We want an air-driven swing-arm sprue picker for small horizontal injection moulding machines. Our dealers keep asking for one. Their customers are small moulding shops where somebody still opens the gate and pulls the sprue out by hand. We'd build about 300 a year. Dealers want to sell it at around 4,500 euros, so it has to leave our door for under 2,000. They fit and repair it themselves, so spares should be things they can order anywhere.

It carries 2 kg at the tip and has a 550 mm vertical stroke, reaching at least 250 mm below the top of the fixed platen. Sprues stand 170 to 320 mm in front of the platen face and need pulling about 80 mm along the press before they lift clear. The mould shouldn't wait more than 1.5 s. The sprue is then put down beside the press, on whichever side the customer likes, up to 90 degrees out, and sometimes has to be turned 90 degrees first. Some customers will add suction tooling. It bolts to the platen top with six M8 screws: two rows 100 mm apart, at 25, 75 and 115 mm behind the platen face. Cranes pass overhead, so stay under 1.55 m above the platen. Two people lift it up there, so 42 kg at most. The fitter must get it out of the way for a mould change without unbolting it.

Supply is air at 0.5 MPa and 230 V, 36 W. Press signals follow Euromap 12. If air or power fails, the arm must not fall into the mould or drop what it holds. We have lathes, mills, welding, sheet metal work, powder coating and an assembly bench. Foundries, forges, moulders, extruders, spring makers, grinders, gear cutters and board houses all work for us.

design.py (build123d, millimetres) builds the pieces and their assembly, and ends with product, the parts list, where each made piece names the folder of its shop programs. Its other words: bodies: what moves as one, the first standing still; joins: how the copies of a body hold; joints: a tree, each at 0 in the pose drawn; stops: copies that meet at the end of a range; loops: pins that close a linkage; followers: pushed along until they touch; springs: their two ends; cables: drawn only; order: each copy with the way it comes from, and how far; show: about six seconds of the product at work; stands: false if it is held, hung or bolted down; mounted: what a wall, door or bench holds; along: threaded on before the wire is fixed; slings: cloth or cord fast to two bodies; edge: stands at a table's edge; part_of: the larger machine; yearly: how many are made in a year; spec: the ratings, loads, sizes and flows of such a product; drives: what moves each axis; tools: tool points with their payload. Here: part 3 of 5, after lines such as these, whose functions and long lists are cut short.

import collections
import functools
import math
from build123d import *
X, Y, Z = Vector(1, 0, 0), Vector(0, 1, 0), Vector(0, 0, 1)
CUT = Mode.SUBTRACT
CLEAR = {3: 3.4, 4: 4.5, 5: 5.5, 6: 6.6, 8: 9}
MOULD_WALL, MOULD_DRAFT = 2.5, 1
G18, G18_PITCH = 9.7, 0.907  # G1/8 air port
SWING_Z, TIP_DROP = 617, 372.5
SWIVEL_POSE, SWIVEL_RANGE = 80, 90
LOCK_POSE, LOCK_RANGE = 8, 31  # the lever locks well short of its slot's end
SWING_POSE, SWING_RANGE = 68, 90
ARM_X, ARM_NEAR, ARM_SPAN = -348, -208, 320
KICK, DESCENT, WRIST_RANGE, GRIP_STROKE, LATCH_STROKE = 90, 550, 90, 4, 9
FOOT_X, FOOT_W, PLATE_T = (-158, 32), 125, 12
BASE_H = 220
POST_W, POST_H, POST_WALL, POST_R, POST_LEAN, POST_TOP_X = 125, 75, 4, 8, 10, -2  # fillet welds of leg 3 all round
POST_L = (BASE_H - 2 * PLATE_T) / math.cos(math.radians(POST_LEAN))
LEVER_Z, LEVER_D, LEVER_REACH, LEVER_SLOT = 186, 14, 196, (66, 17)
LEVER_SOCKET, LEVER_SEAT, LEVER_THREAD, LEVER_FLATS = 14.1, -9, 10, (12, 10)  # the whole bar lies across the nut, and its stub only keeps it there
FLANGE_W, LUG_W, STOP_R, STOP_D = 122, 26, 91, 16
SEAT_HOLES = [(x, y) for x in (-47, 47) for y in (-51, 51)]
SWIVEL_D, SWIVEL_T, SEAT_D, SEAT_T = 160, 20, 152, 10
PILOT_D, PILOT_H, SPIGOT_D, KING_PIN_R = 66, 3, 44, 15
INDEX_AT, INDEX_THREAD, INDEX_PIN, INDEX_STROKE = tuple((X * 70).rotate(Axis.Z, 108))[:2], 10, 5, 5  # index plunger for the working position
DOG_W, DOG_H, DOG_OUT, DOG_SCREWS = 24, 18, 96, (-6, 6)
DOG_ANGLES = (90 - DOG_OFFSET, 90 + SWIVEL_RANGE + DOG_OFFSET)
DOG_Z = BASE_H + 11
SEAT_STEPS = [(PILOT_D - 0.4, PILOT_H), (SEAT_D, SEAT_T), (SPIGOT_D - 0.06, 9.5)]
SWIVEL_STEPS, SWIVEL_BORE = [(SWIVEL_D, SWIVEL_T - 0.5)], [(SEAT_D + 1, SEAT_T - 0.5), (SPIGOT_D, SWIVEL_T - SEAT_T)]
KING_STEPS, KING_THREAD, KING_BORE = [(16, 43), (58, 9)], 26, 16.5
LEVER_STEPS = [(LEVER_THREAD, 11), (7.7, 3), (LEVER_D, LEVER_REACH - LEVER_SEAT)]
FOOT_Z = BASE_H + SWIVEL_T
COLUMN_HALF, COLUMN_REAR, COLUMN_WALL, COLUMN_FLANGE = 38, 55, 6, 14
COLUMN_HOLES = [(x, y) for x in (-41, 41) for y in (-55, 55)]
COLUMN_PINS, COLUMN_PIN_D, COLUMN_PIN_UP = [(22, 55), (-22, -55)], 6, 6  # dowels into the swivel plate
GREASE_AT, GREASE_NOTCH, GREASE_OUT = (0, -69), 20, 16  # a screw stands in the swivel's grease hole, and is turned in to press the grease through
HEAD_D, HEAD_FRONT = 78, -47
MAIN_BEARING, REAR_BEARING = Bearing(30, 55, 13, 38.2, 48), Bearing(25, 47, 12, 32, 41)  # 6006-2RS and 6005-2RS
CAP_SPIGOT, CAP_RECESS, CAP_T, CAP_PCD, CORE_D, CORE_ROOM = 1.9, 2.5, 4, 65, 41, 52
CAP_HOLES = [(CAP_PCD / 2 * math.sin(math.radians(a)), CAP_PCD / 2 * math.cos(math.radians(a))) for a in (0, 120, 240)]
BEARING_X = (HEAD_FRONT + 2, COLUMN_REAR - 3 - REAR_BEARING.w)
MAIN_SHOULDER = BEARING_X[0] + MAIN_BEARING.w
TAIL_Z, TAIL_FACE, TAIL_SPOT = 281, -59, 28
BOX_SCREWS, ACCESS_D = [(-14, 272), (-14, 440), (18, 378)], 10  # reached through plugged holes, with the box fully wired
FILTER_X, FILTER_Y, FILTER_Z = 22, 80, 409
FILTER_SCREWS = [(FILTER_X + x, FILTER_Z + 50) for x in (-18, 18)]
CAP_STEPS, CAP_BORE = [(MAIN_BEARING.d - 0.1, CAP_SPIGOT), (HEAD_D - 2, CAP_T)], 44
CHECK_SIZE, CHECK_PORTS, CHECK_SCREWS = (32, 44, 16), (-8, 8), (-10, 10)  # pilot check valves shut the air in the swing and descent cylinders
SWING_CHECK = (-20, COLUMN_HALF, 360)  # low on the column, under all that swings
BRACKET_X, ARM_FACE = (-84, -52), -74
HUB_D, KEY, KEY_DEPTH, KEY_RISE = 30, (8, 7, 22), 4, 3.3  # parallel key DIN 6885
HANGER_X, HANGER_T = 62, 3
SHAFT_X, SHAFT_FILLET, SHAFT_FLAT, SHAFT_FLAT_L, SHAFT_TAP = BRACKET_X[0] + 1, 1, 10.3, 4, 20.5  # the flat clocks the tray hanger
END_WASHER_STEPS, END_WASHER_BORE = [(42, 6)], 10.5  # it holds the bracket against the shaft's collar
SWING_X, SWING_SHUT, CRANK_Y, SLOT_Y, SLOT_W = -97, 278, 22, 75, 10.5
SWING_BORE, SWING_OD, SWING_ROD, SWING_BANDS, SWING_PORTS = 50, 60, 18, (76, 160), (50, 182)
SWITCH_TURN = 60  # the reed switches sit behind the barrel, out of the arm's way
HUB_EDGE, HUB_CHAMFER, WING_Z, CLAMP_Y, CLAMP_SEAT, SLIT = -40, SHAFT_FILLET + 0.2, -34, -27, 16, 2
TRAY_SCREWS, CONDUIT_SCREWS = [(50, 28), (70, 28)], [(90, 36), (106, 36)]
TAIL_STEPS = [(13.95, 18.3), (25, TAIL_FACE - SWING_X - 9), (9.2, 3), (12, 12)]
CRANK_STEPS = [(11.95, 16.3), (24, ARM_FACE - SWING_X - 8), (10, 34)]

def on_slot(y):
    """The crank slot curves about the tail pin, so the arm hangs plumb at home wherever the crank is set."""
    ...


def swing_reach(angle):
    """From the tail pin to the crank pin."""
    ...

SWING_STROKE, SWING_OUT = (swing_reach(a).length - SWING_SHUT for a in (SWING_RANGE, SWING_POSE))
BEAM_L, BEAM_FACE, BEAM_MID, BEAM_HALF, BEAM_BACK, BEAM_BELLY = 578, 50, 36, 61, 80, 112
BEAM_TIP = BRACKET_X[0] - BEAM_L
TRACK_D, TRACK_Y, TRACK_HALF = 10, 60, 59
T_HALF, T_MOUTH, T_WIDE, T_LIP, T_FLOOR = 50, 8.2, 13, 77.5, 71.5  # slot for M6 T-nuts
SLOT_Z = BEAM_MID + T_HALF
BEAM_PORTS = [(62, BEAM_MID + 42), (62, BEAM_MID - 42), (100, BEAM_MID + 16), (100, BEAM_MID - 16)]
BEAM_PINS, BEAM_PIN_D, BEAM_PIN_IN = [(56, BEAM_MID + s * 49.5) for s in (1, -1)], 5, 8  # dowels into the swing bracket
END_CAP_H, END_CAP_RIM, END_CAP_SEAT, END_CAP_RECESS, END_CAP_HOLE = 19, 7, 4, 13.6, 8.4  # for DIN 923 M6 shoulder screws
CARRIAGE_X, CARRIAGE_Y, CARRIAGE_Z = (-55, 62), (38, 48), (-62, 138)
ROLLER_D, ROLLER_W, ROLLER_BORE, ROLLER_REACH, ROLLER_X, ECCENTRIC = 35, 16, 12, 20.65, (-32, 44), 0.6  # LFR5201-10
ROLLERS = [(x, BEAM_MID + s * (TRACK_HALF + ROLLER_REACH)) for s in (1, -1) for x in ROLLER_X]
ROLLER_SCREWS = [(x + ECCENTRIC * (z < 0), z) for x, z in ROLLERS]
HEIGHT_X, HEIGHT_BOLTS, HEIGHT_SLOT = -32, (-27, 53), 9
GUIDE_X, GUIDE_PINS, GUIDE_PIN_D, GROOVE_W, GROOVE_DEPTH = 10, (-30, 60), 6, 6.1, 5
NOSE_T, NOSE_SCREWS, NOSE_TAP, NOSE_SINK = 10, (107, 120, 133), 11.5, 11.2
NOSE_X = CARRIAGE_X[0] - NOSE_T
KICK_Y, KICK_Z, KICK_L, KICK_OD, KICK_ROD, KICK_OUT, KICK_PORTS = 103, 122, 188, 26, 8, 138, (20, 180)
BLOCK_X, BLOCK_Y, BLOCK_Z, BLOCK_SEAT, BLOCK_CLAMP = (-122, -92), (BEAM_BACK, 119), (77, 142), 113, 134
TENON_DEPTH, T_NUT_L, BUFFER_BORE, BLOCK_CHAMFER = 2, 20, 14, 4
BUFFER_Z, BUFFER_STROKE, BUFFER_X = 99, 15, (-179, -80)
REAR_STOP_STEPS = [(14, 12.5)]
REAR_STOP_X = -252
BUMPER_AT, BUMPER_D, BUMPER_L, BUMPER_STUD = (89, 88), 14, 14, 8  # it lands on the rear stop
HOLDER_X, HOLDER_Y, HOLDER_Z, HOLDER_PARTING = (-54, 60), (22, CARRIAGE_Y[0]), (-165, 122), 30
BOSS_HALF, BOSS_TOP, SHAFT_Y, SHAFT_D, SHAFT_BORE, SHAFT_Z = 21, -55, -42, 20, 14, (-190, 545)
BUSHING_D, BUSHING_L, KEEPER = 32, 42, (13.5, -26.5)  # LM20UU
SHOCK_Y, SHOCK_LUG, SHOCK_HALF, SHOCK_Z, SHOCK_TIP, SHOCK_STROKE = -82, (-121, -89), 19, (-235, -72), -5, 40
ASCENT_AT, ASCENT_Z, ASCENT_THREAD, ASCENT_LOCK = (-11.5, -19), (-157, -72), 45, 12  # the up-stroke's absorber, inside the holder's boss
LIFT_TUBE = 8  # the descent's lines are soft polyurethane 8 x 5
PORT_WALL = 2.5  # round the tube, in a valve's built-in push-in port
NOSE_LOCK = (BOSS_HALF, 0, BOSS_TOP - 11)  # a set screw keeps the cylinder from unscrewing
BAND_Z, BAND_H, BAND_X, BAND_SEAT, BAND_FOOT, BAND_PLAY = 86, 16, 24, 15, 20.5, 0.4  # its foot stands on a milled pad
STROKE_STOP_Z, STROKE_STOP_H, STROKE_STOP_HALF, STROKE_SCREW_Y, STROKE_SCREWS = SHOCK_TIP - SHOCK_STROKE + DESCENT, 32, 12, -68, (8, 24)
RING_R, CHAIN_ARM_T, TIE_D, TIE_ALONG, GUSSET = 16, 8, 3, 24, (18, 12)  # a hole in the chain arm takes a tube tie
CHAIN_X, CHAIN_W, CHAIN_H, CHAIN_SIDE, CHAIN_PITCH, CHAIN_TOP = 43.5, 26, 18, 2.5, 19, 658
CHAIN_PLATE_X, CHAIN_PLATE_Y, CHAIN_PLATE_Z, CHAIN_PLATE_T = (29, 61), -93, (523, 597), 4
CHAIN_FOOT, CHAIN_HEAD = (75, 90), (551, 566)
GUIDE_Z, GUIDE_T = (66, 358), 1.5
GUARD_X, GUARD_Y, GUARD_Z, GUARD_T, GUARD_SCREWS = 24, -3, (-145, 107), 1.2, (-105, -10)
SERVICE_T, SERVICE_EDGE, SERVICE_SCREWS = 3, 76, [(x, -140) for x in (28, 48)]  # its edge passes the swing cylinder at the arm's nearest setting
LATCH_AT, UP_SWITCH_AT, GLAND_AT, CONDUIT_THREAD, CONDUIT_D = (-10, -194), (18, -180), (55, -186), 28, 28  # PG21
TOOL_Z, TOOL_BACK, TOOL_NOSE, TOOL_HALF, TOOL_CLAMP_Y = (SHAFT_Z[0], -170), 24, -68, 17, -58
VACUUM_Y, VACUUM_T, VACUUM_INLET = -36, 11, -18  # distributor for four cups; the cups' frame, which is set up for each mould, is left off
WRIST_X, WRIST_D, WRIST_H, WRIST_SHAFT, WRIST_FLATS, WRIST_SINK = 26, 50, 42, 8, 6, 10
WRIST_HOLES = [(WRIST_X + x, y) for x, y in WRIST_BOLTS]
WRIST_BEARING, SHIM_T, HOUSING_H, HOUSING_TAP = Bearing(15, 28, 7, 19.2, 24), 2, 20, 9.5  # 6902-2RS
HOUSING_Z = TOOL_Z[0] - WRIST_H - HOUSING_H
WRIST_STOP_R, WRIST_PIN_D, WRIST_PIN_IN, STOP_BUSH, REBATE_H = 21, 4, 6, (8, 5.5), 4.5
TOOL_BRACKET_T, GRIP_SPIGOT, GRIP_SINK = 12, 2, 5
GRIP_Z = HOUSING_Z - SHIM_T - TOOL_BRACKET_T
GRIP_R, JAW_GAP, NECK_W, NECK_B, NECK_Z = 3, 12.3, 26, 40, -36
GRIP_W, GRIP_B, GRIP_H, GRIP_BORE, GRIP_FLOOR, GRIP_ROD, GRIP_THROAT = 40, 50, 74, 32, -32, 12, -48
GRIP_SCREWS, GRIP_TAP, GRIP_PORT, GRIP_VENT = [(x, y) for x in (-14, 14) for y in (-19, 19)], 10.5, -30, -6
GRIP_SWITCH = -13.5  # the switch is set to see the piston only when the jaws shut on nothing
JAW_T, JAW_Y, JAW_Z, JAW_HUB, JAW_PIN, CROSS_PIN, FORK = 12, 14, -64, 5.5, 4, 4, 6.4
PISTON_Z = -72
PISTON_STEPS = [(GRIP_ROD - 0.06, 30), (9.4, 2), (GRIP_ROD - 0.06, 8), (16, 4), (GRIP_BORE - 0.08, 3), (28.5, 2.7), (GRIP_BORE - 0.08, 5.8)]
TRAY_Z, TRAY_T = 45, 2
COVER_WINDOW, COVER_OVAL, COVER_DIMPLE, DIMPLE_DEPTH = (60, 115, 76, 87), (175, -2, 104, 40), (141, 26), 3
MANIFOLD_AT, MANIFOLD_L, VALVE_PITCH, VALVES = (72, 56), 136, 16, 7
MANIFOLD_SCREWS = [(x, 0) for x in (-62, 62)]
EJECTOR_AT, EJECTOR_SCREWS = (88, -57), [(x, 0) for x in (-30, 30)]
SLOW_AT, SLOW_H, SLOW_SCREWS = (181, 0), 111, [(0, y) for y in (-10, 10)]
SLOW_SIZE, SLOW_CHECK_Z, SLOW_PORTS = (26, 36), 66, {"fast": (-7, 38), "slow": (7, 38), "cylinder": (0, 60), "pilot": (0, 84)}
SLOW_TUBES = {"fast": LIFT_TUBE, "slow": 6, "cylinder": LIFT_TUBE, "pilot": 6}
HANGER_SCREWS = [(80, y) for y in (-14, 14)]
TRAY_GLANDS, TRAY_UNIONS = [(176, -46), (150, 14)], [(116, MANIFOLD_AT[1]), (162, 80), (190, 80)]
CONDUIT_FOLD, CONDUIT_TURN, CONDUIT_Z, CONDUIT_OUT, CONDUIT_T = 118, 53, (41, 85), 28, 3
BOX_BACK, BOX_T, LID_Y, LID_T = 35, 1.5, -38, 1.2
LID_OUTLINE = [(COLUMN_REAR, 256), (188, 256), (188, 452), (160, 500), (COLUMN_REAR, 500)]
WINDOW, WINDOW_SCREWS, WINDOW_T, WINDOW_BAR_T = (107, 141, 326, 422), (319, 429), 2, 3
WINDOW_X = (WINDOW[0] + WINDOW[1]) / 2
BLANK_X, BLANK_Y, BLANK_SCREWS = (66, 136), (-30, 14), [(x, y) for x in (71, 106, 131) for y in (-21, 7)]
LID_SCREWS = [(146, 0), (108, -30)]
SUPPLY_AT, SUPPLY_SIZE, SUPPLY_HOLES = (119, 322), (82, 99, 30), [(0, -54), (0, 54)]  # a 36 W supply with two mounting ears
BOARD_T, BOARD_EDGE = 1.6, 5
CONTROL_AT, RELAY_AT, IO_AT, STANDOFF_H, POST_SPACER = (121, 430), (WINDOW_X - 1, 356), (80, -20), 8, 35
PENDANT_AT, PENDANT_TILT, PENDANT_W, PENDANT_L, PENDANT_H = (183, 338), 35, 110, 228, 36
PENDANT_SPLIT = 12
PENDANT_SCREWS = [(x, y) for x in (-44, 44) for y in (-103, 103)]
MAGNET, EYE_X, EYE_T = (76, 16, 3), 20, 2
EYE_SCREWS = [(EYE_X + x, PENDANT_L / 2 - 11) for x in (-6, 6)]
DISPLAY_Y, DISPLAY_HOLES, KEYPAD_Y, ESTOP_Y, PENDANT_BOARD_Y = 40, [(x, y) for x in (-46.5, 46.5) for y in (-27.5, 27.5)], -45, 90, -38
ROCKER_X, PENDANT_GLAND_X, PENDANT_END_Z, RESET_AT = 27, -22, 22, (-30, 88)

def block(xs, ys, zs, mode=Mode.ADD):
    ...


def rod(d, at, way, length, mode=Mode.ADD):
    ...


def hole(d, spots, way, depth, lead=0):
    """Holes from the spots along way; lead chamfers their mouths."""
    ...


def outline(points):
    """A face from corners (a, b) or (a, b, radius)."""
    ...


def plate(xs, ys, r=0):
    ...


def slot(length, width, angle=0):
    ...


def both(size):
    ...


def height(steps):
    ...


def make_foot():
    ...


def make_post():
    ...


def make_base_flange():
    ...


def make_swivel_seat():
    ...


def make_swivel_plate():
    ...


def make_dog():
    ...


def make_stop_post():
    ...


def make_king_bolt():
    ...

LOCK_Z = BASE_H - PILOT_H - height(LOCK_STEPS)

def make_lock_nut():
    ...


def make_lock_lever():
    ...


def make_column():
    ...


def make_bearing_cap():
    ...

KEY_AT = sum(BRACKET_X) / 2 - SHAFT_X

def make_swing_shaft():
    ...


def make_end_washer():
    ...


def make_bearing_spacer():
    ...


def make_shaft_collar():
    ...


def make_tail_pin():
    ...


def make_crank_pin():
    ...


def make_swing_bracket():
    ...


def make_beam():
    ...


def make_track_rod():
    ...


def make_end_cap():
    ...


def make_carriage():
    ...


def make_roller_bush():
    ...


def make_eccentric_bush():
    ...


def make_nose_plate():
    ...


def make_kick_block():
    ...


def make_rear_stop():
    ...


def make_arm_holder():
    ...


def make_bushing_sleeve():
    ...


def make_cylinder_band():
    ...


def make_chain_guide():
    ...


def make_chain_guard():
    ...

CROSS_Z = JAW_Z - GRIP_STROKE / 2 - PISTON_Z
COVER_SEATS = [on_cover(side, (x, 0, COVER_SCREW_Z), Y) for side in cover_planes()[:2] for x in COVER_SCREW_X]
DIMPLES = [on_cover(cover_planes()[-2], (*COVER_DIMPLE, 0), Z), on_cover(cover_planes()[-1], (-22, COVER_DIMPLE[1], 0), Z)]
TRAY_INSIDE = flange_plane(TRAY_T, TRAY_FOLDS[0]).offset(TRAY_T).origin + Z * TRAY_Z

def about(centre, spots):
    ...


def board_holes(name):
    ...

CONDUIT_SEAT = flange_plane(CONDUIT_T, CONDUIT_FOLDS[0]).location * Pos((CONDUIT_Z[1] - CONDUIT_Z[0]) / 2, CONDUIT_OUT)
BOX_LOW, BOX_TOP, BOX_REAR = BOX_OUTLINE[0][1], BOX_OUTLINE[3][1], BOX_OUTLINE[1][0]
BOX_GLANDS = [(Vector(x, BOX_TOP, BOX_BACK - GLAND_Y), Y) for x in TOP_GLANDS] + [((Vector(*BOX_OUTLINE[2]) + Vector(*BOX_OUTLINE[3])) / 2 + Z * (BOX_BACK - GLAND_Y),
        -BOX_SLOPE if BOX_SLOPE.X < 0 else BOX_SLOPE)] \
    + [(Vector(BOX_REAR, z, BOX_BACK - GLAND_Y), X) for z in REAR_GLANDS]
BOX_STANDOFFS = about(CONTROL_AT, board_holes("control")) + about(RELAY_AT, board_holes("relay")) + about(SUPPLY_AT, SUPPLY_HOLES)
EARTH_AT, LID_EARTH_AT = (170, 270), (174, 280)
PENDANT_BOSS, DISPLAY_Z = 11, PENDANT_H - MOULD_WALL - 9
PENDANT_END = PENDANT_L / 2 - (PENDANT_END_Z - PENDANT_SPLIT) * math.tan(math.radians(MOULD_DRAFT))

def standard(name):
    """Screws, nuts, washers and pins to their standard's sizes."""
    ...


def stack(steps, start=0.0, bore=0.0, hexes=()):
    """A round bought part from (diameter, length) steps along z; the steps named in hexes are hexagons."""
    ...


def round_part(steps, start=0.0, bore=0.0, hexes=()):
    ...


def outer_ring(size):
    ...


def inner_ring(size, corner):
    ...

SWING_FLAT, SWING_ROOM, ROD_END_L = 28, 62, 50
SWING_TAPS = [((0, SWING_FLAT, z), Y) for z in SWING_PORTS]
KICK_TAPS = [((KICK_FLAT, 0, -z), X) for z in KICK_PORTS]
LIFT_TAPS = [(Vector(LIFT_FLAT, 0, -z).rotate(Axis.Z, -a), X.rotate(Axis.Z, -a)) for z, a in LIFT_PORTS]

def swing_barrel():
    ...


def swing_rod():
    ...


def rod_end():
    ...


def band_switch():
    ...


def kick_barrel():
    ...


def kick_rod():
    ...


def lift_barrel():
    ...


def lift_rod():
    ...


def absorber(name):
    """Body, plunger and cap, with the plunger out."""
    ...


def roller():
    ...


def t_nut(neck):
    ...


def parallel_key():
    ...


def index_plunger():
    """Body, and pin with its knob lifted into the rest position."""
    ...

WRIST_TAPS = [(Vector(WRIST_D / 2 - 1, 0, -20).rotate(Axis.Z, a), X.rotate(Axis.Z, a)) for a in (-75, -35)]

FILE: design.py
def wrist_shaft():
    with BuildPart() as part:
        stack([(WRIST_SHAFT, 20.05), (23.8, 17.9), (WRIST_SHAFT, 5)], -50)
        for ys in ((WRIST_FLATS / 2, 5), (-5, -WRIST_FLATS / 2)):
            block(both(10), ys, (-50, -WRIST_H - 1.2), CUT)
    return part.part


LATCH_Y, LATCH_L, SWITCH_Y, SWITCH_L = TOOL_BACK + 4, 45, TOOL_BACK + 1.5, 42

LATCH_NOSE, LATCH_ROOM, LATCH_OUT, LATCH_PORT = HOLDER_Y[1] + SERVICE_T - LATCH_Y, 23, 11, Vector(0, 10, 19)  # the port feeds the rod's side


def latch_barrel():
    with BuildPart() as part:
        stack([(14, LATCH_NOSE)])
        block(both(20), both(20), (LATCH_NOSE, LATCH_L))
        hole(5.1, [(0, 0, 0)], Z, LATCH_ROOM)
        hole(12, [(0, 0, LATCH_ROOM)], Z, LATCH_STROKE + 5)
        hole(5, [LATCH_PORT], -Y, 5)
    return part.part


def latch_pin():
    with BuildPart() as part:
        stack([(5, LATCH_OUT + LATCH_ROOM), (11.9, 5)], -LATCH_OUT)
        fillet(part.faces().sort_by(Axis.Z)[0].edges(), 1)
    return part.part


def switch_plug():
    with BuildPart() as part:
        stack([(10, 18)])
        rod(8, (0, 0, 13), X, 14)
        hole(8, [(0, 0, 0)], Z, 7)
    return part.part


def blanking_plug():
    with BuildPart() as part:
        stack([(ACCESS_D - 0.1, BOX_T), (ACCESS_D + 2, 1.2)], -BOX_T)
        add(Solid.make_cone(ACCESS_D / 2 + 0.35, ACCESS_D / 2 - 0.3, 3, Plane((0, 0, -BOX_T), z_dir=-Z)))
        hole(ACCESS_D - 2, [(0, 0, 0)], -Z, 5)
        for xs, ys in ((both(1.5), both(12)), (both(12), both(1.5))):
            block(xs, ys, (-5, 0), CUT)
    return part.part


CHAIN_IN, CHAIN_OUT, CHAIN_FLOOR = HOLDER_Y[0] - GUIDE_T, CHAIN_PLATE_Y, 2.5
CHAIN_R, CHAIN_MID = (CHAIN_IN - CHAIN_OUT - CHAIN_H) / 2, (CHAIN_IN + CHAIN_OUT) / 2
CHAIN_CROWN = CHAIN_TOP - CHAIN_R - CHAIN_H / 2


def cable_chain():
    start, end = CHAIN_FOOT[1] + 8, CHAIN_HEAD[1] + 8
    path = Wire([Edge.make_line((CHAIN_MID + CHAIN_R, start), (CHAIN_MID + CHAIN_R, CHAIN_CROWN)),
                 Edge.make_three_point_arc((CHAIN_MID + CHAIN_R, CHAIN_CROWN), (CHAIN_MID, CHAIN_CROWN + CHAIN_R), (CHAIN_MID - CHAIN_R, CHAIN_CROWN)),
                 Edge.make_line((CHAIN_MID - CHAIN_R, CHAIN_CROWN), (CHAIN_MID - CHAIN_R, end))])
    count, half = round(path.length / CHAIN_PITCH), CHAIN_H / 2
    pitch = path.length / count

    def spot(s, side):
        return tuple(path @ (s / path.length) + (path % (s / path.length)).cross(Z) * side)[:2]

    def rail(side, notch):
        return [spot(k * pitch + s, side * (half - n)) for k in range(count) for s, n in ((0, notch), (1.5, 0), (pitch - 1.5, 0))] + [spot(path.length, side * (half - notch))]

    ends = [((CHAIN_IN - CHAIN_H, CHAIN_IN), (CHAIN_FOOT[0] - 7, start + 0.5)), ((CHAIN_OUT, CHAIN_OUT + CHAIN_H), (CHAIN_HEAD[0] - 5.5, end + 0.5))]
    with BuildPart() as part:
        for x in (-CHAIN_W / 2, CHAIN_W / 2 - CHAIN_SIDE):
            extrude(Plane.YZ.offset(x) * outline(rail(1, 3) + rail(-1, 3)[::-1]), CHAIN_SIDE)
            for ys, zs in ends:
                block((x, x + CHAIN_SIDE), ys, zs)
        bars = [outline([spot(k * pitch + s, side * n)
                         for s, n in ((4.5, half - 0.6), (pitch - 4.5, half - 0.6), (pitch - 4.5, half - 2.4), (4.5, half - 2.4))]) for k in range(count) for side in (1, -1)]
        extrude(Plane.YZ * Sketch(bars), CHAIN_W / 2 - 1, both=True)
        block(both(CHAIN_W), (CHAIN_IN - CHAIN_FLOOR, CHAIN_IN), ends[0][1])
        block(both(CHAIN_W), (CHAIN_OUT, CHAIN_OUT + CHAIN_FLOOR), ends[1][1])
        hole(CLEAR[4], [(0, CHAIN_IN, z) for z in CHAIN_FOOT], -Y, CHAIN_FLOOR)
        hole(CLEAR[4], [(0, CHAIN_OUT, z) for z in CHAIN_HEAD], Y, CHAIN_FLOOR)
    return part.part


def conduit_gland():
    with BuildPart() as part:
        stack([(CONDUIT_THREAD, 11), (36, 7), (36, 22), (40, 12)], -11, 23, hexes=(1,))
        hole(CONDUIT_D + 0.4, [(0, 0, 41)], -Z, 28)
    return part.part


def cable_gland(size):
    return round_part(((size, 12), (size + 3, 4), (size - 1, 2), (size + 3, 11), (size, 4)), -12, size - 6.5, (1, 3))


MANIFOLD_H, VALVE_H = 20, 34
VALVE_X = [(k - (VALVES - 1) / 2) * VALVE_PITCH for k in range(VALVES)]
VALVE_PORTS = (2, 20)
THREE_WAY, FIVE_WAY, OUTLET = (0, 5), (1, 2, 3, 6), 4  # grip and slow descent; wrist, descent, kick and swing; air for the ejector


def manifold():
    with BuildPart() as part:
        block(both(MANIFOLD_L), both(50), (0, MANIFOLD_H))
        rod(13, (TRAY_UNIONS[0][0] - MANIFOLD_AT[0], 0, 0), -Z, 18)
        hole(CLEAR[4], [(x, y, 0) for x, y in MANIFOLD_SCREWS], Z, MANIFOLD_H)
        hole(8, [(-54, 0, 10)], X, 108)
        hole(8, [(TRAY_UNIONS[0][0] - MANIFOLD_AT[0], 0, -18)], Z, 28)
        for y in (-17, 17):
            rod(11, (MANIFOLD_L / 2, y, 10), X, 7)  # exhaust silencers
        rod(8, (-MANIFOLD_L / 2, 0, 10), -X, 7)  # supply for the latch
    return part.part


def solenoid_valve(ports):
    with BuildPart() as part:
        block(both(VALVE_PITCH - 1), (-20, 40), (0, VALVE_H - 8))
        block(both(VALVE_PITCH - 2), (-42, -20), (2, VALVE_H))
        for y in ports:
            rod(LIFT_TUBE + 2 * PORT_WALL, (0, y, VALVE_H - 8), Z, 10)
    return part.part


def air_outlet():
    """An unswitched outlet in a valve's place; the ejector has its own valves."""
    with BuildPart() as part:
        block(both(VALVE_PITCH - 1), (-20, 40), (0, VALVE_H - 8))
        rod(LIFT_TUBE + 2 * PORT_WALL, (0, VALVE_PORTS[0], VALVE_H - 8), Z, 10)
    return part.part


def vacuum_ejector():
    with BuildPart() as part:
        block(both(72), both(18), (0, 24))
        block((-30, 30), both(18), (24, 46))
        rod(10, (-18, 0, 46), Z, 9)
        rod(10, (18, 0, 46), Z, 9)
        hole(4, [(x, y, 0) for x, y in EJECTOR_SCREWS], Z, 8)
    return part.part


def vacuum_distributor():
    with BuildPart() as part:
        block(both(16), (-26, 5), (0, VACUUM_T))
        rod(8, (0, VACUUM_INLET, VACUUM_T), Z, 6)
        for k in range(4):
            rod(6.5, (8, -7 * k, VACUUM_T / 2), X, 6)
        hole(CLEAR[4], [(0, 0, 0)], Z, VACUUM_T)
    return part.part


SLOW_CHECK_SCREWS = [Vector(0, -SLOW_SIZE[1] / 2, SLOW_CHECK_Z + z) for z in CHECK_SCREWS]
CHECK_TAPS = [(Vector(x, CHECK_SIZE[1] / 2, CHECK_SIZE[2] / 2), Y) for x in CHECK_PORTS]
PUSH_IN = 9  # length of a built-in push-in port


def slow_valve():
    with BuildPart() as part:
        extrude(plate(*map(both, SLOW_SIZE), 3), SLOW_H)
        for name, (y, z) in SLOW_PORTS.items():
            rod(SLOW_TUBES[name] + 2 * PORT_WALL, (-SLOW_SIZE[0] / 2, y, z), -X, PUSH_IN)
        hole(4, [(x, y, 0) for x, y in SLOW_SCREWS], Z, 8)
        hole(4, SLOW_CHECK_SCREWS, Y, 11)
        hole(G18, [(0, 0, SLOW_H)], -Z, 6)
    return part.part


def check_valve(tube=6):
    w, length, h = CHECK_SIZE
    with BuildPart() as part:
        block(both(w), both(length), (0, h))
        for at, way in CHECK_TAPS:
            hole(G18, [at], -way, 6)
            rod(tube + 2 * PORT_WALL, at - way * length, -way, PUSH_IN)
        hole(CLEAR[4], [(0, y, 0) for y in CHECK_SCREWS], Z, h)
    return part.part


def bulkhead_elbow():
    with BuildPart() as part:
        stack([(14, 14), (17, 5), (12, 16)], -14, hexes=(1,))
        rod(11, (0, 0, 15), X, 20)
    return part.part


def tube_clip():
    with BuildPart() as part:
        block(both(10), both(10), (-10, 0))
        hole(4, [(0, 0, 0)], -Z, 8)
    return part.part


def power_supply():
    w, length, h = SUPPLY_SIZE
    with BuildPart() as part:
        block(both(w), both(length), (0, h))
        block(both(12), both(length + 17), (0, 1))
        block((w / 2 - 14, w / 2), (-25, 25), (18, h), CUT)  # screw terminals
        hole(CLEAR[3], [(x, y, 0) for x, y in SUPPLY_HOLES], Z, 1)
    return part.part


def hex_spacer():
    with BuildPart() as part:
        stack([(3, 6), (5.5, POST_SPACER)], -6, hexes=(1,))
        hole(3, [(0, 0, POST_SPACER)], -Z, 8)
    return part.part


def filter_regulator():
    """Body with bracket, bowl and gauge; knob; shut-off valve, which vents the supply and refills it slowly."""
    top = FILTER_SCREWS[0][1]
    with BuildPart() as body:
        block(both(53), (FILTER_Y - 26, FILTER_Y + 26), (FILTER_Z - 22, FILTER_Z + 26))
        block(both(52), (COLUMN_HALF, COLUMN_HALF + 2), (FILTER_Z + 22, top + 8))
        block(both(52), (COLUMN_HALF, FILTER_Y - 20), (FILTER_Z + 22, FILTER_Z + 24))
        rod(46, (0, FILTER_Y, FILTER_Z), -Z, 112)
        rod(14, (0, FILTER_Y, FILTER_Z - 112), -Z, 20)
        rod(12, (0, FILTER_Y, FILTER_Z), Y, 36)
        rod(38, (0, FILTER_Y + 36, FILTER_Z), Y, 24)
        rod(16, (0, FILTER_Y, FILTER_Z), -X, 42)
        hole(CLEAR[5], [(x - FILTER_X, COLUMN_HALF, z) for x, z in FILTER_SCREWS], Y, 2)
    with BuildPart() as knob:
        rod(34, (0, FILTER_Y, FILTER_Z + 26), Z, 64)
        fillet(knob.faces().sort_by(Axis.Z)[-1].edges(), 3)
    with BuildPart() as valve:
        block((26.5, 56), (FILTER_Y - 16, FILTER_Y + 16), (FILTER_Z - 56, FILTER_Z + 18))
        rod(14, (42, FILTER_Y, FILTER_Z + 18), Z, 12)
    return body.part, knob.part, valve.part


def magnet_strip():
    with BuildPart() as part:
        extrude(slot(*MAGNET[:2]), MAGNET[2])
    return part.part


def display():
    with BuildPart() as part:
        block(both(98), both(60), (-BOARD_T, 0))
        block(both(85), both(38), (0, 9))
        hole(3.2, [(x, y, 0) for x, y in DISPLAY_HOLES], -Z, BOARD_T)
    return part.part


def keypad():
    with BuildPart() as part:
        extrude(plate(both(84), both(84), 4), 0.8)
        with BuildSketch():
            with GridLocations(19, 19, 4, 4):
                RectangleRounded(14, 14, 2)
        extrude(amount=1.5)
    return part.part


def rocker_switch():
    with BuildPart() as part:
        block(both(19), both(12.8), (-16, 0))
        block(both(21), both(15), (0, 2))
        extrude(Plane.XZ * outline([(-7, 2), (7, 2), (7, 6), (0, 4), (-7, 3)]), 5, both=True)
        extrude(Plane.XZ * outline([(-10, -MOULD_WALL), (-9.5, -7), (9.5, -7), (10, -MOULD_WALL)]), 3, both=True)
    return part.part


# ---------------------------------------------------------------- places
def seat(frame, at, way=Z, across=None):
    """A place in a frame, with its z along way."""
    return frame * (Plane(at, across, way) if across else Plane(at, z_dir=way)).location


def point(frame, *at):
    return [round(v, 4) for v in (frame * Pos(*at)).position]


def heading(frame, way):
    return [round(v, 6) for v in (frame * Pos(way)).position - frame.position]


COLUMN = Location()
BASE = Rot(0, 0, SWIVEL_POSE)
LOCK = BASE * Rot(0, 0, LOCK_POSE)
INDEX = Pos(*INDEX_AT, BASE_H + SEAT_T + 0.5)
FILTER = Pos(FILTER_X, 0, 0)
HEAD = Pos(0, 0, SWING_Z) * Rot(SWING_POSE, 0, 0)
SWING = seat(COLUMN, (SWING_X, 0, TAIL_Z), swing_reach(SWING_POSE), X)
SWITCH_PLACES = [SWING * Pos(0, 0, z) * Rot(0, 0, -SWITCH_TURN) for z in SWING_BANDS]
CRANK = on_slot(CRANK_Y)
ARM = HEAD * Pos(ARM_X, 0, 0)
KICKER = seat(ARM, (CARRIAGE_X[0], KICK_Y, KICK_Z), -X, Z)
BUFFER = seat(ARM, (BUFFER_X[1], KICK_Y, BUFFER_Z), X)
LIFT = seat(ARM, (0, 0, BOSS_TOP), -Z, X)
SHOCK = ARM * Pos(0, SHOCK_Y, SHOCK_Z[1])
ASCENT = seat(ARM, (*ASCENT_AT, ASCENT_Z[0]), -Z, X)
LATCH = seat(ARM, (LATCH_AT[0], LATCH_Y, LATCH_AT[1]), Y, X)
WRIST = ARM * Pos(WRIST_X, 0, TOOL_Z[0])
HOUSING = ARM * Pos(WRIST_X, 0, HOUSING_Z)
WRIST_BEARINGS = [HOUSING * Pos(0, 0, z) for z in (0, WRIST_BEARING.w + SHIM_T)]
GRIPPER = ARM * Pos(0, 0, GRIP_Z)
WRIST_STOP = GRIPPER * Pos(WRIST_X - WRIST_STOP_R, 0, TOOL_BRACKET_T)
GRIP_SENSOR = seat(GRIPPER, (0, -GRIP_BORE / 2 - 0.5, GRIP_SWITCH), -Y, Z)
SWITCH_PLUG = GRIP_SENSOR * Pos(0, 0, 21)
REDUCER, REDUCER_L = seat(ARM, (68, 80, -217), -Y), 32  # it hangs in line between its two tubes
DISTRIBUTOR = seat(ARM, (TOOL_HALF, VACUUM_Y, sum(TOOL_Z) / 2), X, -Z)
TRAY = HEAD * Pos(0, 0, TRAY_Z)
CONDUIT_PLATE = seat(HEAD, (BRACKET_X[1], 0, 0), X, Y)
CONDUIT_ENDS = [CONDUIT_PLATE * CONDUIT_SEAT * Rot(180, 0, 0), seat(ARM, (GLAND_AT[0], HOLDER_Y[1] + SERVICE_T, GLAND_AT[1]), Y, X)]
BOX = seat(COLUMN, (0, BOX_BACK, 0), -Y, X)
LID = seat(COLUMN, (0, LID_Y + LID_T, 0), -Y, X)
PENDANT = seat(COLUMN, (PENDANT_AT[0], BOX_BACK, PENDANT_AT[1]), Y, X.rotate(Axis.Y, PENDANT_TILT))
PIN_ENDS = [seat(COLUMN, (SWING_X + 9 - TAIL_STEPS[0][1], 0, TAIL_Z), -X), seat(HEAD, (SWING_X + 8 - CRANK_STEPS[0][1], *CRANK), -X)]
CAP_PLACES = [seat(COLUMN, (HEAD_FRONT + CAP_SPIGOT, 0, SWING_Z), -X, -Y), seat(COLUMN, (COLUMN_REAR - CAP_SPIGOT, 0, SWING_Z), X, Y)]
BEARING_PLACES, END_WASHER = [seat(HEAD, (x, 0, 0), X) for x in BEARING_X], seat(HEAD, (BRACKET_X[0], 0, 0), -X)
SLOW = TRAY * Pos(*SLOW_AT, TRAY_T)
VALVE_PLACES = [TRAY * Pos(MANIFOLD_AT[0] + x, MANIFOLD_AT[1], TRAY_T + MANIFOLD_H) for x in VALVE_X]
CHECK_PLACES = [seat(SLOW, (0, -SLOW_SIZE[1] / 2, SLOW_CHECK_Z), -Y, X), seat(COLUMN, SWING_CHECK, Y, -Z)]
LIFT_CONTROLLERS = [seat(CHECK_PLACES[0], at, way, across) for (at, way), across in zip(CHECK_TAPS, (-X, Vector(-0.6, 0, 0.8)))]  # up and down, under the cover's oval
CHECK_ELBOWS = [seat(CHECK_PLACES[1], at, way, Z) for at, way in CHECK_TAPS]
ACCESS_PLACES = [seat(COLUMN, (BOX_REAR, y, z), X) for y, z in BOX_SCREWS]
DOG_PLACES = [Rot(0, 0, a) * Pos(0, 0, DOG_Z) for a in DOG_ANGLES]
BLOCK_MID, SERVICE_BACK = sum(BLOCK_X) / 2, HOLDER_Y[1] + SERVICE_T
KEEPERS = [seat(ARM, (*KEEPER, BOSS_TOP)), seat(ARM, (*KEEPER, HOLDER_Z[0]), -Z)]
BOX_GLAND_PLACES = [seat(BOX, at, way, Z.cross(way)) for at, way in BOX_GLANDS]
TRAY_GLAND_PLACES = [seat(TRAY, (x, y, 0), -Z, X) for x, y in TRAY_GLANDS]
UNION_PLACES = [seat(TRAY, (x, y, 0), -Z, -Y) for x, y in TRAY_UNIONS[1:]]
PENDANT_GLAND, ROCKER = (seat(PENDANT, (x, 0.2 - PENDANT_END, PENDANT_END_Z), -Y, X) for x in (PENDANT_GLAND_X, ROCKER_X))
CONTROLLERS = [seat(SWING, at, way, X) for at, way in SWING_TAPS] + [seat(KICKER, at, way, s * Z) for (at, way),
        s in zip(KICK_TAPS, (-1, 1))] + [seat(SLOW, (0, 0, SLOW_H), Z, Y)]
LIFT_ELBOWS = [seat(LIFT, at, way, s * Z) for (at, way), s in zip(LIFT_TAPS, (-1, 1))]
WRIST_CONTROLLERS = [seat(WRIST, at, way, -Z) for at, way in WRIST_TAPS]
SMALL_ELBOWS = [seat(GRIPPER, (0, -GRIP_B / 2, GRIP_PORT), -Y, X), seat(LATCH, LATCH_PORT, Y, X)]
SHAFT_ENDS = [seat(ARM, (0, SHAFT_Y, z), way) for z, way in zip(SHAFT_Z, (-Z, Z))]
LID_STUD = seat(LID, (*LID_EARTH_AT, 0), -Z)
RELAY_LEVEL = STANDOFF_H + POST_SPACER


def above(places, by):
    return [p * Pos(0, 0, by) for p in places]


def behind(places, wall):
    """On the far side of a wall, for a lock nut."""
    return [p * Pos(0, 0, -wall) * Rot(180, 0, 0) for p in places]


FLANGE_SEATS = [seat(BASE, (x, y, BASE_H - PLATE_T), -Z) for x, y in SEAT_HOLES]
COLUMN_SEATS, GREASE_SEAT = [Pos(x, y, FOOT_Z + COLUMN_FLANGE) for x, y in COLUMN_HOLES], [Pos(*GREASE_AT, FOOT_Z + GREASE_OUT)]
ROLLER_SEATS = [seat(ARM, (x, TRACK_Y + ROLLER_W / 2, z), Y, X) for x, z in ROLLER_SCREWS]
HEIGHT_SEATS = [seat(ARM, (HEIGHT_X, HOLDER_Y[0], z), -Y) for z in HEIGHT_BOLTS]
COVER_PLACES, DIMPLE_PLACES = [HEAD * p.location for p in COVER_SEATS], [HEAD * p.offset(-DIMPLE_DEPTH).location for p in DIMPLES]
CRANK_SEAT = [seat(HEAD, (BRACKET_X[1], *CRANK), X)]
LATCH_SEAT, SWITCH_SEAT = ([seat(ARM, (x, SERVICE_BACK, z), Y, X)] for x, z in (LATCH_AT, UP_SWITCH_AT))
CHAIN_FEET = [seat(ARM, (CHAIN_X, CHAIN_IN - CHAIN_FLOOR, z), -Y) for z in CHAIN_FOOT]
CHAIN_HEADS = [seat(ARM, (CHAIN_X, CHAIN_OUT + CHAIN_FLOOR, z), Y) for z in CHAIN_HEAD]
TRAY_NUTS = ([TRAY * Pos(x, y, TRAY_T) for x, y in HANGER_SCREWS] + [seat(TRAY, (x, y, 0), -Z) for x, y in about(MANIFOLD_AT, MANIFOLD_SCREWS)]
             + behind(COVER_PLACES, COVER_SEATS[0].z_dir.dot(COVER_SEATS[0].origin - TRAY_INSIDE)))
BOX_NUTS = [Pos(x, y, BOX_LOW + BOX_T) for x, y in BLANK_SCREWS + LID_SCREWS[:1]] + [seat(COLUMN, (*LID_SCREWS[1], BOX_TOP - BOX_T), -Z)]

# Each job: its body, its standard part and where the copies sit. Screws in metal go in with thread locker, but for those of covers and settings.
FIXINGS = {
    "seat washers": ("base", "ISO7089 M8", FLANGE_SEATS),
    "seat": ("base", "ISO4762 M8x22", above(FLANGE_SEATS, 1.6)),
    "stop post": ("base", "ISO4762 M8x25", [seat(BASE, (0, STOP_R, BASE_H - PLATE_T), -Z)]),
    "dogs": ("column", "ISO4762 M5x25", [seat(p, (DOG_OUT, y, 4), X) for p in DOG_PLACES for y in DOG_SCREWS]),
    "column pins": ("column", "ISO2338 6x14", [seat(COLUMN, (x, y, FOOT_Z + COLUMN_PIN_UP), -Z) for x, y in COLUMN_PINS]),
    "column washers": ("column", "ISO7089 M8", COLUMN_SEATS),
    "grease hole": ("column", "ISO4762 M8x25", GREASE_SEAT),
    "column": ("column", "ISO4762 M8x25", above(COLUMN_SEATS, 1.6)),
    "plunger": ("column", "ISO4035 M10x1", [Pos(*INDEX_AT, FOOT_Z + COLUMN_FLANGE)]),
    "caps": ("column", "ISO10642 M4x12", [p * Pos(x, y, height(CAP_STEPS)) for p in CAP_PLACES for x, y in CAP_HOLES]),
    "tail washer": ("column", "wide washer DIN9021 M6", PIN_ENDS[:1]),
    "tail": ("column", "ISO4762 M6x12", above(PIN_ENDS[:1], 1.6)),
    "filter": ("column", "ISO4762 M5x8", [seat(COLUMN, (x, COLUMN_HALF + 2, z), Y) for x, z in FILTER_SCREWS]),
    "swing check": ("column", "ISO4762 M4x25", [CHECK_PLACES[1] * Pos(0, y, CHECK_SIZE[2]) for y in CHECK_SCREWS]),
    "rod end": ("swing rod", "ISO4035 M12x1.25", [SWING * Pos(0, 0, SWING_SHUT + SWING_OUT - ROD_END_L - 6)]),
    "shaft": ("head", "ISO4035 M20x1.5", [seat(HEAD, (HANGER_X + HANGER_T, 0, 0), X)]),
    "shaft end": ("head", "ISO4762 M10x25", above([END_WASHER], height(END_WASHER_STEPS))),
    "hub": ("head", "ISO4762 M8x35", [HEAD * Pos(sum(BRACKET_X) / 2, CLAMP_Y, CLAMP_SEAT)]),
    "crank slot washer": ("crank", "wedge-lock washer M10", CRANK_SEAT),
    "crank nut": ("crank", "ISO4032 M10", above(CRANK_SEAT, 2.5)),
    "crank washer": ("crank", "wide washer DIN9021 M6", PIN_ENDS[1:]),
    "crank": ("crank", "ISO4762 M6x12", above(PIN_ENDS[1:], 1.6)),
    "beam pins": ("head", "ISO2338 5x16", [seat(HEAD, (BRACKET_X[0] + BEAM_PIN_IN, y, z), -X) for y, z in BEAM_PINS]),
    "beam": ("head", "ISO4762 M6x45", [seat(HEAD, (BRACKET_X[1] - 7, y, z), X) for y, z in BEAM_PORTS]),
    "end cap": ("head", "DIN923 M6x4", [seat(HEAD, (BEAM_TIP - END_CAP_SEAT, y, z), -X) for y, z in BEAM_PORTS[:2]]),
    "rear stop": ("rear stop", "ISO4017 M6x20", [seat(HEAD, (REAR_STOP_X, BEAM_BACK + height(REAR_STOP_STEPS), SLOT_Z), Y)]),
    "tray nuts": ("head", "CLINCH M4", TRAY_NUTS),
    "hanger": ("head", "ISO4762 M4x8", [seat(TRAY, (x, y, -HANGER_T), -Z) for x, y in HANGER_SCREWS]),
    "tray": ("head", "ISO4762 M5x12", [seat(CONDUIT_PLATE, (y, z, TRAY_T)) for y, z in TRAY_SCREWS]),
    "conduit bracket": ("head", "ISO7380 M5x12", [seat(CONDUIT_PLATE, (y, z, CONDUIT_T)) for y, z in CONDUIT_SCREWS]),
    "head gland": ("head", "conduit lock nut PG21", behind(CONDUIT_ENDS[:1], CONDUIT_T)),
    "manifold": ("head", "ISO4762 M4x25", [TRAY * Pos(x, y, TRAY_T + MANIFOLD_H) for x, y in about(MANIFOLD_AT, MANIFOLD_SCREWS)]),
    "ejector and slow valve": ("head", "ISO7045 M4x8", [seat(TRAY, (x, y, 0), -Z) for x, y in about(EJECTOR_AT, EJECTOR_SCREWS) + about(SLOW_AT, SLOW_SCREWS)]),
    "descent check": ("head", "ISO4762 M4x25", [CHECK_PLACES[0] * Pos(0, y, CHECK_SIZE[2]) for y in CHECK_SCREWS]),
    "io standoffs": ("head", "STANDOFF M3x8", [TRAY * Pos(x, y, 0) for x, y in about(IO_AT, board_holes("io"))]),
    "io board": ("head", "ISO7045 M3x6", [TRAY * Pos(x, y, STANDOFF_H + BOARD_T) for x, y in about(IO_AT, board_holes("io"))]),
    "tray glands": ("head", "ISO4035 M16x1.5", behind(TRAY_GLAND_PLACES, TRAY_T)),
    "unions": ("head", "ISO4035 M14x1.5", behind(UNION_PLACES, TRAY_T)),
    "cover washers": ("head", "silicone washer M4", COVER_PLACES),
    "cover": ("head", "ISO7045 M4x8", above(COVER_PLACES, 0.7)),
    "clip washers": ("head", "silicone washer M4", DIMPLE_PLACES),
    "clips": ("head", "ISO7045 M4x8", above(DIMPLE_PLACES, 0.7)),
    "block": ("kick block", "ISO4762 M6x40", [seat(ARM, (BLOCK_MID, BLOCK_SEAT, SLOT_Z), Y)]),
    "rod clamp": ("kick block", "ISO4762 M6x30", [seat(ARM, (BLOCK_MID, BLOCK_SEAT, BLOCK_CLAMP), Y)]),
    "buffer": ("kick block", "ISO4035 M14x1.5", [seat(ARM, (BLOCK_X[0], KICK_Y, BUFFER_Z), -X, Y)]),
    "kick rod washer": ("kick block", "wide washer DIN9021 M5", [KICKER * Pos(0, 0, KICK_OUT)]),
    "kick rod": ("kick block", "ISO4762 M5x10", [KICKER * Pos(0, 0, KICK_OUT + 1.2)]),
    "guide pins": ("carriage", "ISO2338 6x14", [seat(ARM, (GUIDE_X, CARRIAGE_Y[1] - 14, z), Y) for z in GUIDE_PINS]),
    "rollers": ("carriage", "ISO10642 M8x45", [seat(ARM, (x, CARRIAGE_Y[0], z), -Y) for x, z in ROLLER_SCREWS]),
    "roller washers": ("carriage", "ISO7089 M8", ROLLER_SEATS),
    "roller nuts": ("carriage", "ISO7040 M8", above(ROLLER_SEATS, 1.6)),
    "nose plate": ("carriage", "ISO10642 M5x20", [seat(ARM, (NOSE_X, sum(CARRIAGE_Y) / 2, z), -X) for z in NOSE_SCREWS]),
    "kick nose": ("carriage", "nose nut M22x1.5", [KICKER * Pos(0, 0, NOSE_T) * Rot(0, 0, 30)]),
    "height washers": ("carriage", "thick washer M8", HEIGHT_SEATS),
    "height": ("carriage", "ISO4762 M8x30", above(HEIGHT_SEATS, 4)),
    "keeper washers": ("carriage", "wide washer DIN9021 M4", KEEPERS),
    "keepers": ("carriage", "ISO7380 M4x8", above(KEEPERS, 1)),
    "nose lock": ("carriage", "brass-tipped set screw M5x10", [seat(ARM, NOSE_LOCK, X)]),
    "band": ("carriage", "ISO7380 M5x16", [seat(ARM, (x, BAND_SEAT, BAND_Z), -Y) for x in (-BAND_X, BAND_X)]),
    "shock": ("carriage", "ISO4035 M20x1.5", [ARM * Pos(0, SHOCK_Y, SHOCK_LUG[1]) * Rot(0, 0, 30)]),
    "chain foot washers": ("carriage", "ISO7089 M4", CHAIN_FEET),

    "chain foot": ("carriage", "ISO7380 M4x12", above(CHAIN_FEET, 0.8)),
    "guard": ("carriage", "ISO7380 M4x6", [seat(ARM, (HOLDER_X[1] + GUARD_T, HOLDER_PARTING - 2, z), X) for z in GUARD_SCREWS]),
    "service bracket": ("carriage", "ISO4762 M5x12", [seat(ARM, (x, SERVICE_BACK, z), Y) for x, z in SERVICE_SCREWS]),
    "latch": ("carriage", "ISO4035 M14x1.5", behind(LATCH_SEAT, SERVICE_T)),
    "up switch": ("carriage", "ISO4035 M12x1", SWITCH_SEAT + behind(SWITCH_SEAT, SERVICE_T)),
    "arm gland": ("carriage", "conduit lock nut PG21", behind(CONDUIT_ENDS[1:], SERVICE_T)),
    "lift rod": ("arm", "ISO4035 M10x1.25", [ARM * Pos(0, 0, TOOL_Z[1])]),
    "tool clamp": ("arm", "ISO4762 M6x25", [seat(ARM, (6 - TOOL_HALF, TOOL_CLAMP_Y, sum(TOOL_Z) / 2), -X)]),
    "stroke stop": ("stroke stop", "ISO4762 M6x20", [seat(ARM, (4 - STROKE_STOP_HALF, STROKE_SCREW_Y, STROKE_STOP_Z + z), -X) for z in STROKE_SCREWS]),
    "chain arm": ("arm", "ISO4026 M4x6", [seat(ARM, (-RING_R, SHAFT_Y, SHAFT_Z[1] - CHAIN_ARM_T / 2), -X)]),
    "chain head washers": ("arm", "ISO7089 M4", CHAIN_HEADS),
    "chain head": ("arm", "ISO7380 M4x8", above(CHAIN_HEADS, 0.8)),
    "wrist": ("arm", "ISO4762 M4x60", [ARM * Pos(x, y, TOOL_Z[1] - WRIST_SINK) for x, y in WRIST_HOLES]),
    "distributor": ("arm", "ISO7045 M4x16", [DISTRIBUTOR * Pos(0, 0, VACUUM_T)]),
    "inner shim": ("wrist", "shim ring DIN988 15x21x2", above([HOUSING], WRIST_BEARING.w)),
    "outer shim": ("wrist", "shim ring DIN988 15x21x2", above([HOUSING], -SHIM_T)),
    "spindle": ("wrist", "ISO4762 M6x16", [seat(GRIPPER, (WRIST_X, 0, 0), -Z)]),
    "wrist stop": ("wrist", "ISO2338 4x12", above([WRIST_STOP], -WRIST_PIN_IN)),
    "gripper": ("wrist", "ISO4762 M4x16", [GRIPPER * Pos(x, y, TOOL_BRACKET_T - GRIP_SINK) for x, y in GRIP_SCREWS]),
    "grip switch": ("wrist", "ISO4035 M5x0.5", [seat(GRIPPER, (0, -GRIP_B / 2, GRIP_SWITCH), -Y, X)]),
    "jaw pins": ("wrist", "ISO2338 4x26", [seat(GRIPPER, (-NECK_W / 2, y, JAW_Z), X) for y in (-JAW_Y, JAW_Y)]),
    "cross pin": ("piston", "ISO2338 4x12", [seat(GRIPPER, (-GRIP_ROD / 2, 0, PISTON_Z + CROSS_Z), X)]),
    "rod seal": ("piston", "ORING 9x1.5", [GRIPPER * Pos(0, 0, PISTON_Z + height(PISTON_STEPS[:1]) + PISTON_STEPS[1][1] / 2)]),
    "piston seal": ("piston", "ORING 28x2", [GRIPPER * Pos(0, 0, PISTON_Z + height(PISTON_STEPS[:5]) + PISTON_STEPS[5][1] / 2)]),
    "box": ("column", "ISO4762 M5x10", [seat(COLUMN, (COLUMN_REAR + BOX_T, y, z), X) for y, z in BOX_SCREWS]),
    "box standoffs": ("column", "STANDOFF M3x8", [BOX * Pos(x, z, 0) for x, z in BOX_STANDOFFS]),
    "box nuts": ("column", "CLINCH M3", BOX_NUTS),
    "lid stud": ("column", "weld stud M4x10", [LID_STUD]),
    "lid earth": ("column", "ISO4032 M4", above([LID_STUD], 1.8)),
    "earth stud": ("column", "STUD M4x12", [BOX * Pos(*EARTH_AT, 0)]),
    "earth": ("column", "ISO4032 M4", [BOX * Pos(*EARTH_AT, BOX_T + 1)]),
    "supply": ("column", "ISO7045 M3x6", [BOX * Pos(x, z, STANDOFF_H + 1) for x, z in about(SUPPLY_AT, SUPPLY_HOLES)]),
    "control board": ("column", "ISO7045 M3x6", [BOX * Pos(x, z, STANDOFF_H + BOARD_T) for x, z in about(CONTROL_AT, board_holes("control"))]),
    "relay board": ("column", "ISO7045 M3x6", [BOX * Pos(x, z, RELAY_LEVEL + BOARD_T) for x, z in about(RELAY_AT, board_holes("relay"))]),
    "box glands": ("column", "ISO4035 M16x1.5", behind(BOX_GLAND_PLACES, BOX_T)),
    "blanking plate": ("column", "ISO7380 M3x5", [seat(COLUMN, (x, y, BOX_LOW - LID_T), -Z) for x, y in BLANK_SCREWS]),
    "window": ("column", "ISO7045 M3x8", [LID * Pos(WINDOW_X, z, LID_T) for z in WINDOW_SCREWS]),
    "lid": ("column", "ISO7045 M3x6", [seat(COLUMN, (x, y, z), way) for (x, y), z, way in zip(LID_SCREWS, (LID_OUTLINE[0][1], LID_OUTLINE[3][1]), (-Z, Z))]),
    "pendant board": ("column", "TAPPING 2.9x9.5", [PENDANT * Pos(x, y, PENDANT_BOSS + BOARD_T) for x, y in about((0, PENDANT_BOARD_Y), board_holes("pendant"))]),
    "eye": ("column", "TAPPING 2.9x9.5", [PENDANT * Pos(x, y, PENDANT_SPLIT) for x, y in EYE_SCREWS]),
    "display": ("column", "TAPPING 2.9x9.5", [seat(PENDANT, (x, y, DISPLAY_Z - BOARD_T), -Z) for x, y in about((0, DISPLAY_Y), DISPLAY_HOLES)]),
    "stop button": ("column", "ISO4035 M16x1.5", behind([PENDANT * Pos(0, ESTOP_Y, PENDANT_H)], MOULD_WALL)),
    "reset button": ("column", "ISO4035 M12x1", behind([PENDANT * Pos(*RESET_AT, PENDANT_H)], MOULD_WALL)),
    "pendant gland": ("column", "ISO4035 M12x1.5", behind([PENDANT_GLAND], MOULD_WALL - 0.02)),
    "pendant": ("column", "TAPPING 2.9x9.5", [seat(PENDANT, (x, y, PENDANT_SPLIT - 3), -Z) for x, y in PENDANT_SCREWS]),
}
KINDS = {"ISO4762": "Cap screw", "ISO10642": "Countersunk screw", "ISO7380": "Button screw", "ISO7045": "Pan screw", "ISO4017": "Hex bolt", "ISO4026": "Set screw",
         "brass-tipped": "Brass-tipped set screw", "DIN923": "Slotted shoulder screw", "TAPPING": "Tapping screw", "ISO2338": "Dowel", "ORING": "O-ring",
         "ISO4032": "Nut", "ISO4035": "Thin nut", "ISO7040": "Nylon-insert nut", "CLINCH": "Clinch nut", "nose": "Nose nut", "conduit": "Conduit nut",
         "ISO7089": "Washer", "wide": "Wide washer", "thick": "Thick washer", "wedge-lock": "Lock washer", "silicone": "Soft washer", "shim": "Shim ring",
         "STANDOFF": "Standoff", "STUD": "Stud", "weld": "Weld stud"}


def piece_name(part):
    return f"{KINDS[part.split()[0]]} {part.split()[-1]}"


def every(part):
    return [place * standard(part) for _, name, places in FIXINGS.values() if name == part for place in places]


def copies(job):
    part, jobs = FIXINGS[job][1], list(FIXINGS)
    first = sum(len(FIXINGS[j][2]) for j in jobs[:jobs.index(job)] if FIXINGS[j][1] == part)
    return [f"{piece_name(part)}-{first + k + 1}" for k in range(len(FIXINGS[job][2]))]


if __name__ == "__main__":
    buffer_body, buffer_plunger, buffer_cap = absorber("kick")
    shock_body, shock_plunger, shock_cap = absorber("descent")
    ascent_body, ascent_plunger, ascent_cap = absorber("ascent")
    filter_body, filter_knob, shut_off = filter_regulator()
    index_body, index_pin = index_plunger()
    assembly = Compound(children=[
        BASE * make_foot(),  # Foot-1
        BASE * Pos(POST_TOP_X - POST_L * math.sin(math.radians(POST_LEAN)), 0, PLATE_T) * Rot(0, POST_LEAN, 0) * make_post(),  # Post-1
        BASE * Pos(0, 0, BASE_H - PLATE_T) * make_base_flange(),  # Base flange-1
        BASE * Pos(0, 0, BASE_H - PILOT_H) * make_swivel_seat(),  # Swivel seat-1
        BASE * Pos(0, STOP_R, BASE_H) * make_stop_post(),  # Stop post-1
        BASE * Pos(0, 0, FOOT_Z - KING_STEPS[0][1]) * make_king_bolt(),  # King bolt-1
        BASE * Pos(KING_PIN_R, 0, BASE_H - PILOT_H + height(SEAT_STEPS)) * round_part(((5, 9.5), (6, 10), (10, 4.5)), -9.5),  # Shoulder screw-1
        LOCK * Pos(0, 0, LOCK_Z) * make_lock_nut(),  # Lock nut-1
        seat(LOCK, (LEVER_SEAT - height(LEVER_STEPS[:2]), 0, LEVER_Z), X) * make_lock_lever(),  # Lock lever-1
        Pos(0, 0, FOOT_Z - height(SWIVEL_STEPS)) * make_swivel_plate(),  # Swivel plate-1
        *[place * make_dog() for place in DOG_PLACES],  # Dog
        INDEX * index_body,  # Index plunger-1
        INDEX * index_pin,  # Index pin-1
        COLUMN * make_column(),  # Column-1
        BEARING_PLACES[0] * outer_ring(MAIN_BEARING),  # Main bearing outer ring-1
        BEARING_PLACES[0] * inner_ring(MAIN_BEARING, SHAFT_FILLET),  # Main bearing inner ring-1
        BEARING_PLACES[1] * outer_ring(REAR_BEARING),  # Bearing outer ring-1
        BEARING_PLACES[1] * inner_ring(REAR_BEARING, 0.6),  # Bearing inner ring-1
        *[place * make_bearing_cap() for place in CAP_PLACES],  # Bearing cap
        PIN_ENDS[0] * Rot(180, 0, 0) * make_tail_pin(),  # Tail pin-1
        FILTER * filter_body,  # Filter regulator-1
        FILTER * filter_knob,  # Regulator knob-1
        FILTER * shut_off,  # Shut-off valve-1
        SWING * swing_barrel(),  # Swing cylinder-1
        SWING * Pos(0, 0, SWING_OUT) * swing_rod(),  # Swing rod-1
        SWING * Pos(0, 0, SWING_SHUT + SWING_OUT) * rod_end(),  # Rod end-1
        *[place * band_switch() for place in SWITCH_PLACES],  # Swing switch
        seat(HEAD, (SHAFT_X, 0, 0), X, Y) * make_swing_shaft(),  # Swing shaft-1
        END_WASHER * make_end_washer(),  # End washer-1
        seat(HEAD, (SHAFT_X + KEY_AT, HUB_D / 2 - KEY_DEPTH, 0), Y, X) * parallel_key(),  # Key-1
        seat(HEAD, (MAIN_SHOULDER, 0, 0), X) * make_bearing_spacer(),  # Bearing spacer-1
        seat(HEAD, (BEARING_X[1] + REAR_BEARING.w, 0, 0), X) * make_shaft_collar(),  # Shaft collar-1
        HEAD * make_swing_bracket(),  # Swing bracket-1
        PIN_ENDS[1] * Rot(180, 0, 0) * make_crank_pin(),  # Crank pin-1
        HEAD * Pos(BRACKET_X[0], 0, 0) * make_beam(),  # Beam-1
        *[seat(HEAD, (BRACKET_X[0], TRACK_Y, BEAM_MID + s * TRACK_HALF), -X) * make_track_rod() for s in (1, -1)],  # Track rod
        HEAD * Pos(BEAM_TIP, 0, 0) * make_end_cap(),  # End cap-1
        seat(HEAD, (REAR_STOP_X, BEAM_BACK, SLOT_Z), Y) * make_rear_stop(),  # Rear stop-1
        seat(HEAD, (REAR_STOP_X, T_LIP, SLOT_Z), Y, X) * t_nut(2),  # T-nut-1
        seat(ARM, (BLOCK_MID, T_LIP, SLOT_Z), Y, X) * t_nut(4),  # Tenon nut-1
        ARM * Pos(BLOCK_X[0], 0, 0) * make_kick_block(),  # Kick block-1
        BUFFER * buffer_body,  # Kick absorber-1
        BUFFER * Pos(0, 0, -BUFFER_STROKE) * buffer_plunger,  # Kick absorber plunger-1
        BUFFER * Pos(0, 0, -BUFFER_STROKE) * buffer_cap,  # Kick absorber cap-1
        KICKER * kick_barrel(),  # Kick cylinder-1
        KICKER * kick_rod(),  # Kick rod-1
        ARM * make_carriage(),  # Carriage-1
        ARM * Pos(NOSE_X, 0, 0) * make_nose_plate(),  # Nose plate-1
        seat(ARM, (CARRIAGE_X[0], *BUMPER_AT), X) * round_part(((4, BUMPER_STUD), (BUMPER_D, BUMPER_L)), -BUMPER_STUD),  # Bumper-1
        *[seat(ARM, (x, CARRIAGE_Y[1], z), Y, X) * make_roller_bush() for x, z in ROLLERS[:2]],  # Roller bush
        *[seat(ARM, (x, CARRIAGE_Y[1], z), Y, X) * make_eccentric_bush() for x, z in ROLLERS[2:]],  # Eccentric bush
        *[seat(ARM, (x, TRACK_Y - ROLLER_W / 2, z), Y) * roller() for x, z in ROLLERS],  # Roller
        ARM * make_arm_holder(),  # Arm holder-1
        *[ARM * Pos(0, SHAFT_Y, z) * round_part(((BUSHING_D, BUSHING_L),), 0, SHAFT_D + 0.02) for z in (HOLDER_Z[0], BOSS_TOP - BUSHING_L)],  # Ball bushing
        ARM * Pos(0, SHAFT_Y, HOLDER_Z[0] + BUSHING_L) * make_bushing_sleeve(),  # Bushing sleeve-1
        LIFT * lift_barrel(),  # Descent cylinder-1
        LIFT * lift_rod(),  # Descent rod-1
        ARM * Pos(0, 0, BAND_Z) * make_cylinder_band(),  # Cylinder band-1
        SHOCK * shock_body,  # Descent absorber-1
        SHOCK * shock_plunger,  # Descent absorber plunger-1
        SHOCK * shock_cap,  # Descent absorber cap-1
        ASCENT * ascent_body,  # Ascent absorber-1
        ASCENT * Pos(0, 0, -BUFFER_STROKE) * ascent_plunger,  # Ascent absorber plunger-1
        ASCENT * Pos(0, 0, -BUFFER_STROKE) * ascent_cap,  # Ascent absorber cap-1
        ARM * Pos(*ASCENT_AT, ASCENT_Z[1]) * round_part(((BUFFER_BORE, ASCENT_LOCK),), 0, 6),  # Hollow lock screw-1
        seat(ARM, (0, HOLDER_Y[0], 0), -Y, X) * make_chain_guide(),  # Chain guide-1
        seat(ARM, (0, GUARD_Y + GUARD_T, 0), -Y, X) * make_chain_guard(),  # Chain guard-1
        ARM * Pos(CHAIN_X, 0, 0) * cable_chain(),  # Cable chain-1
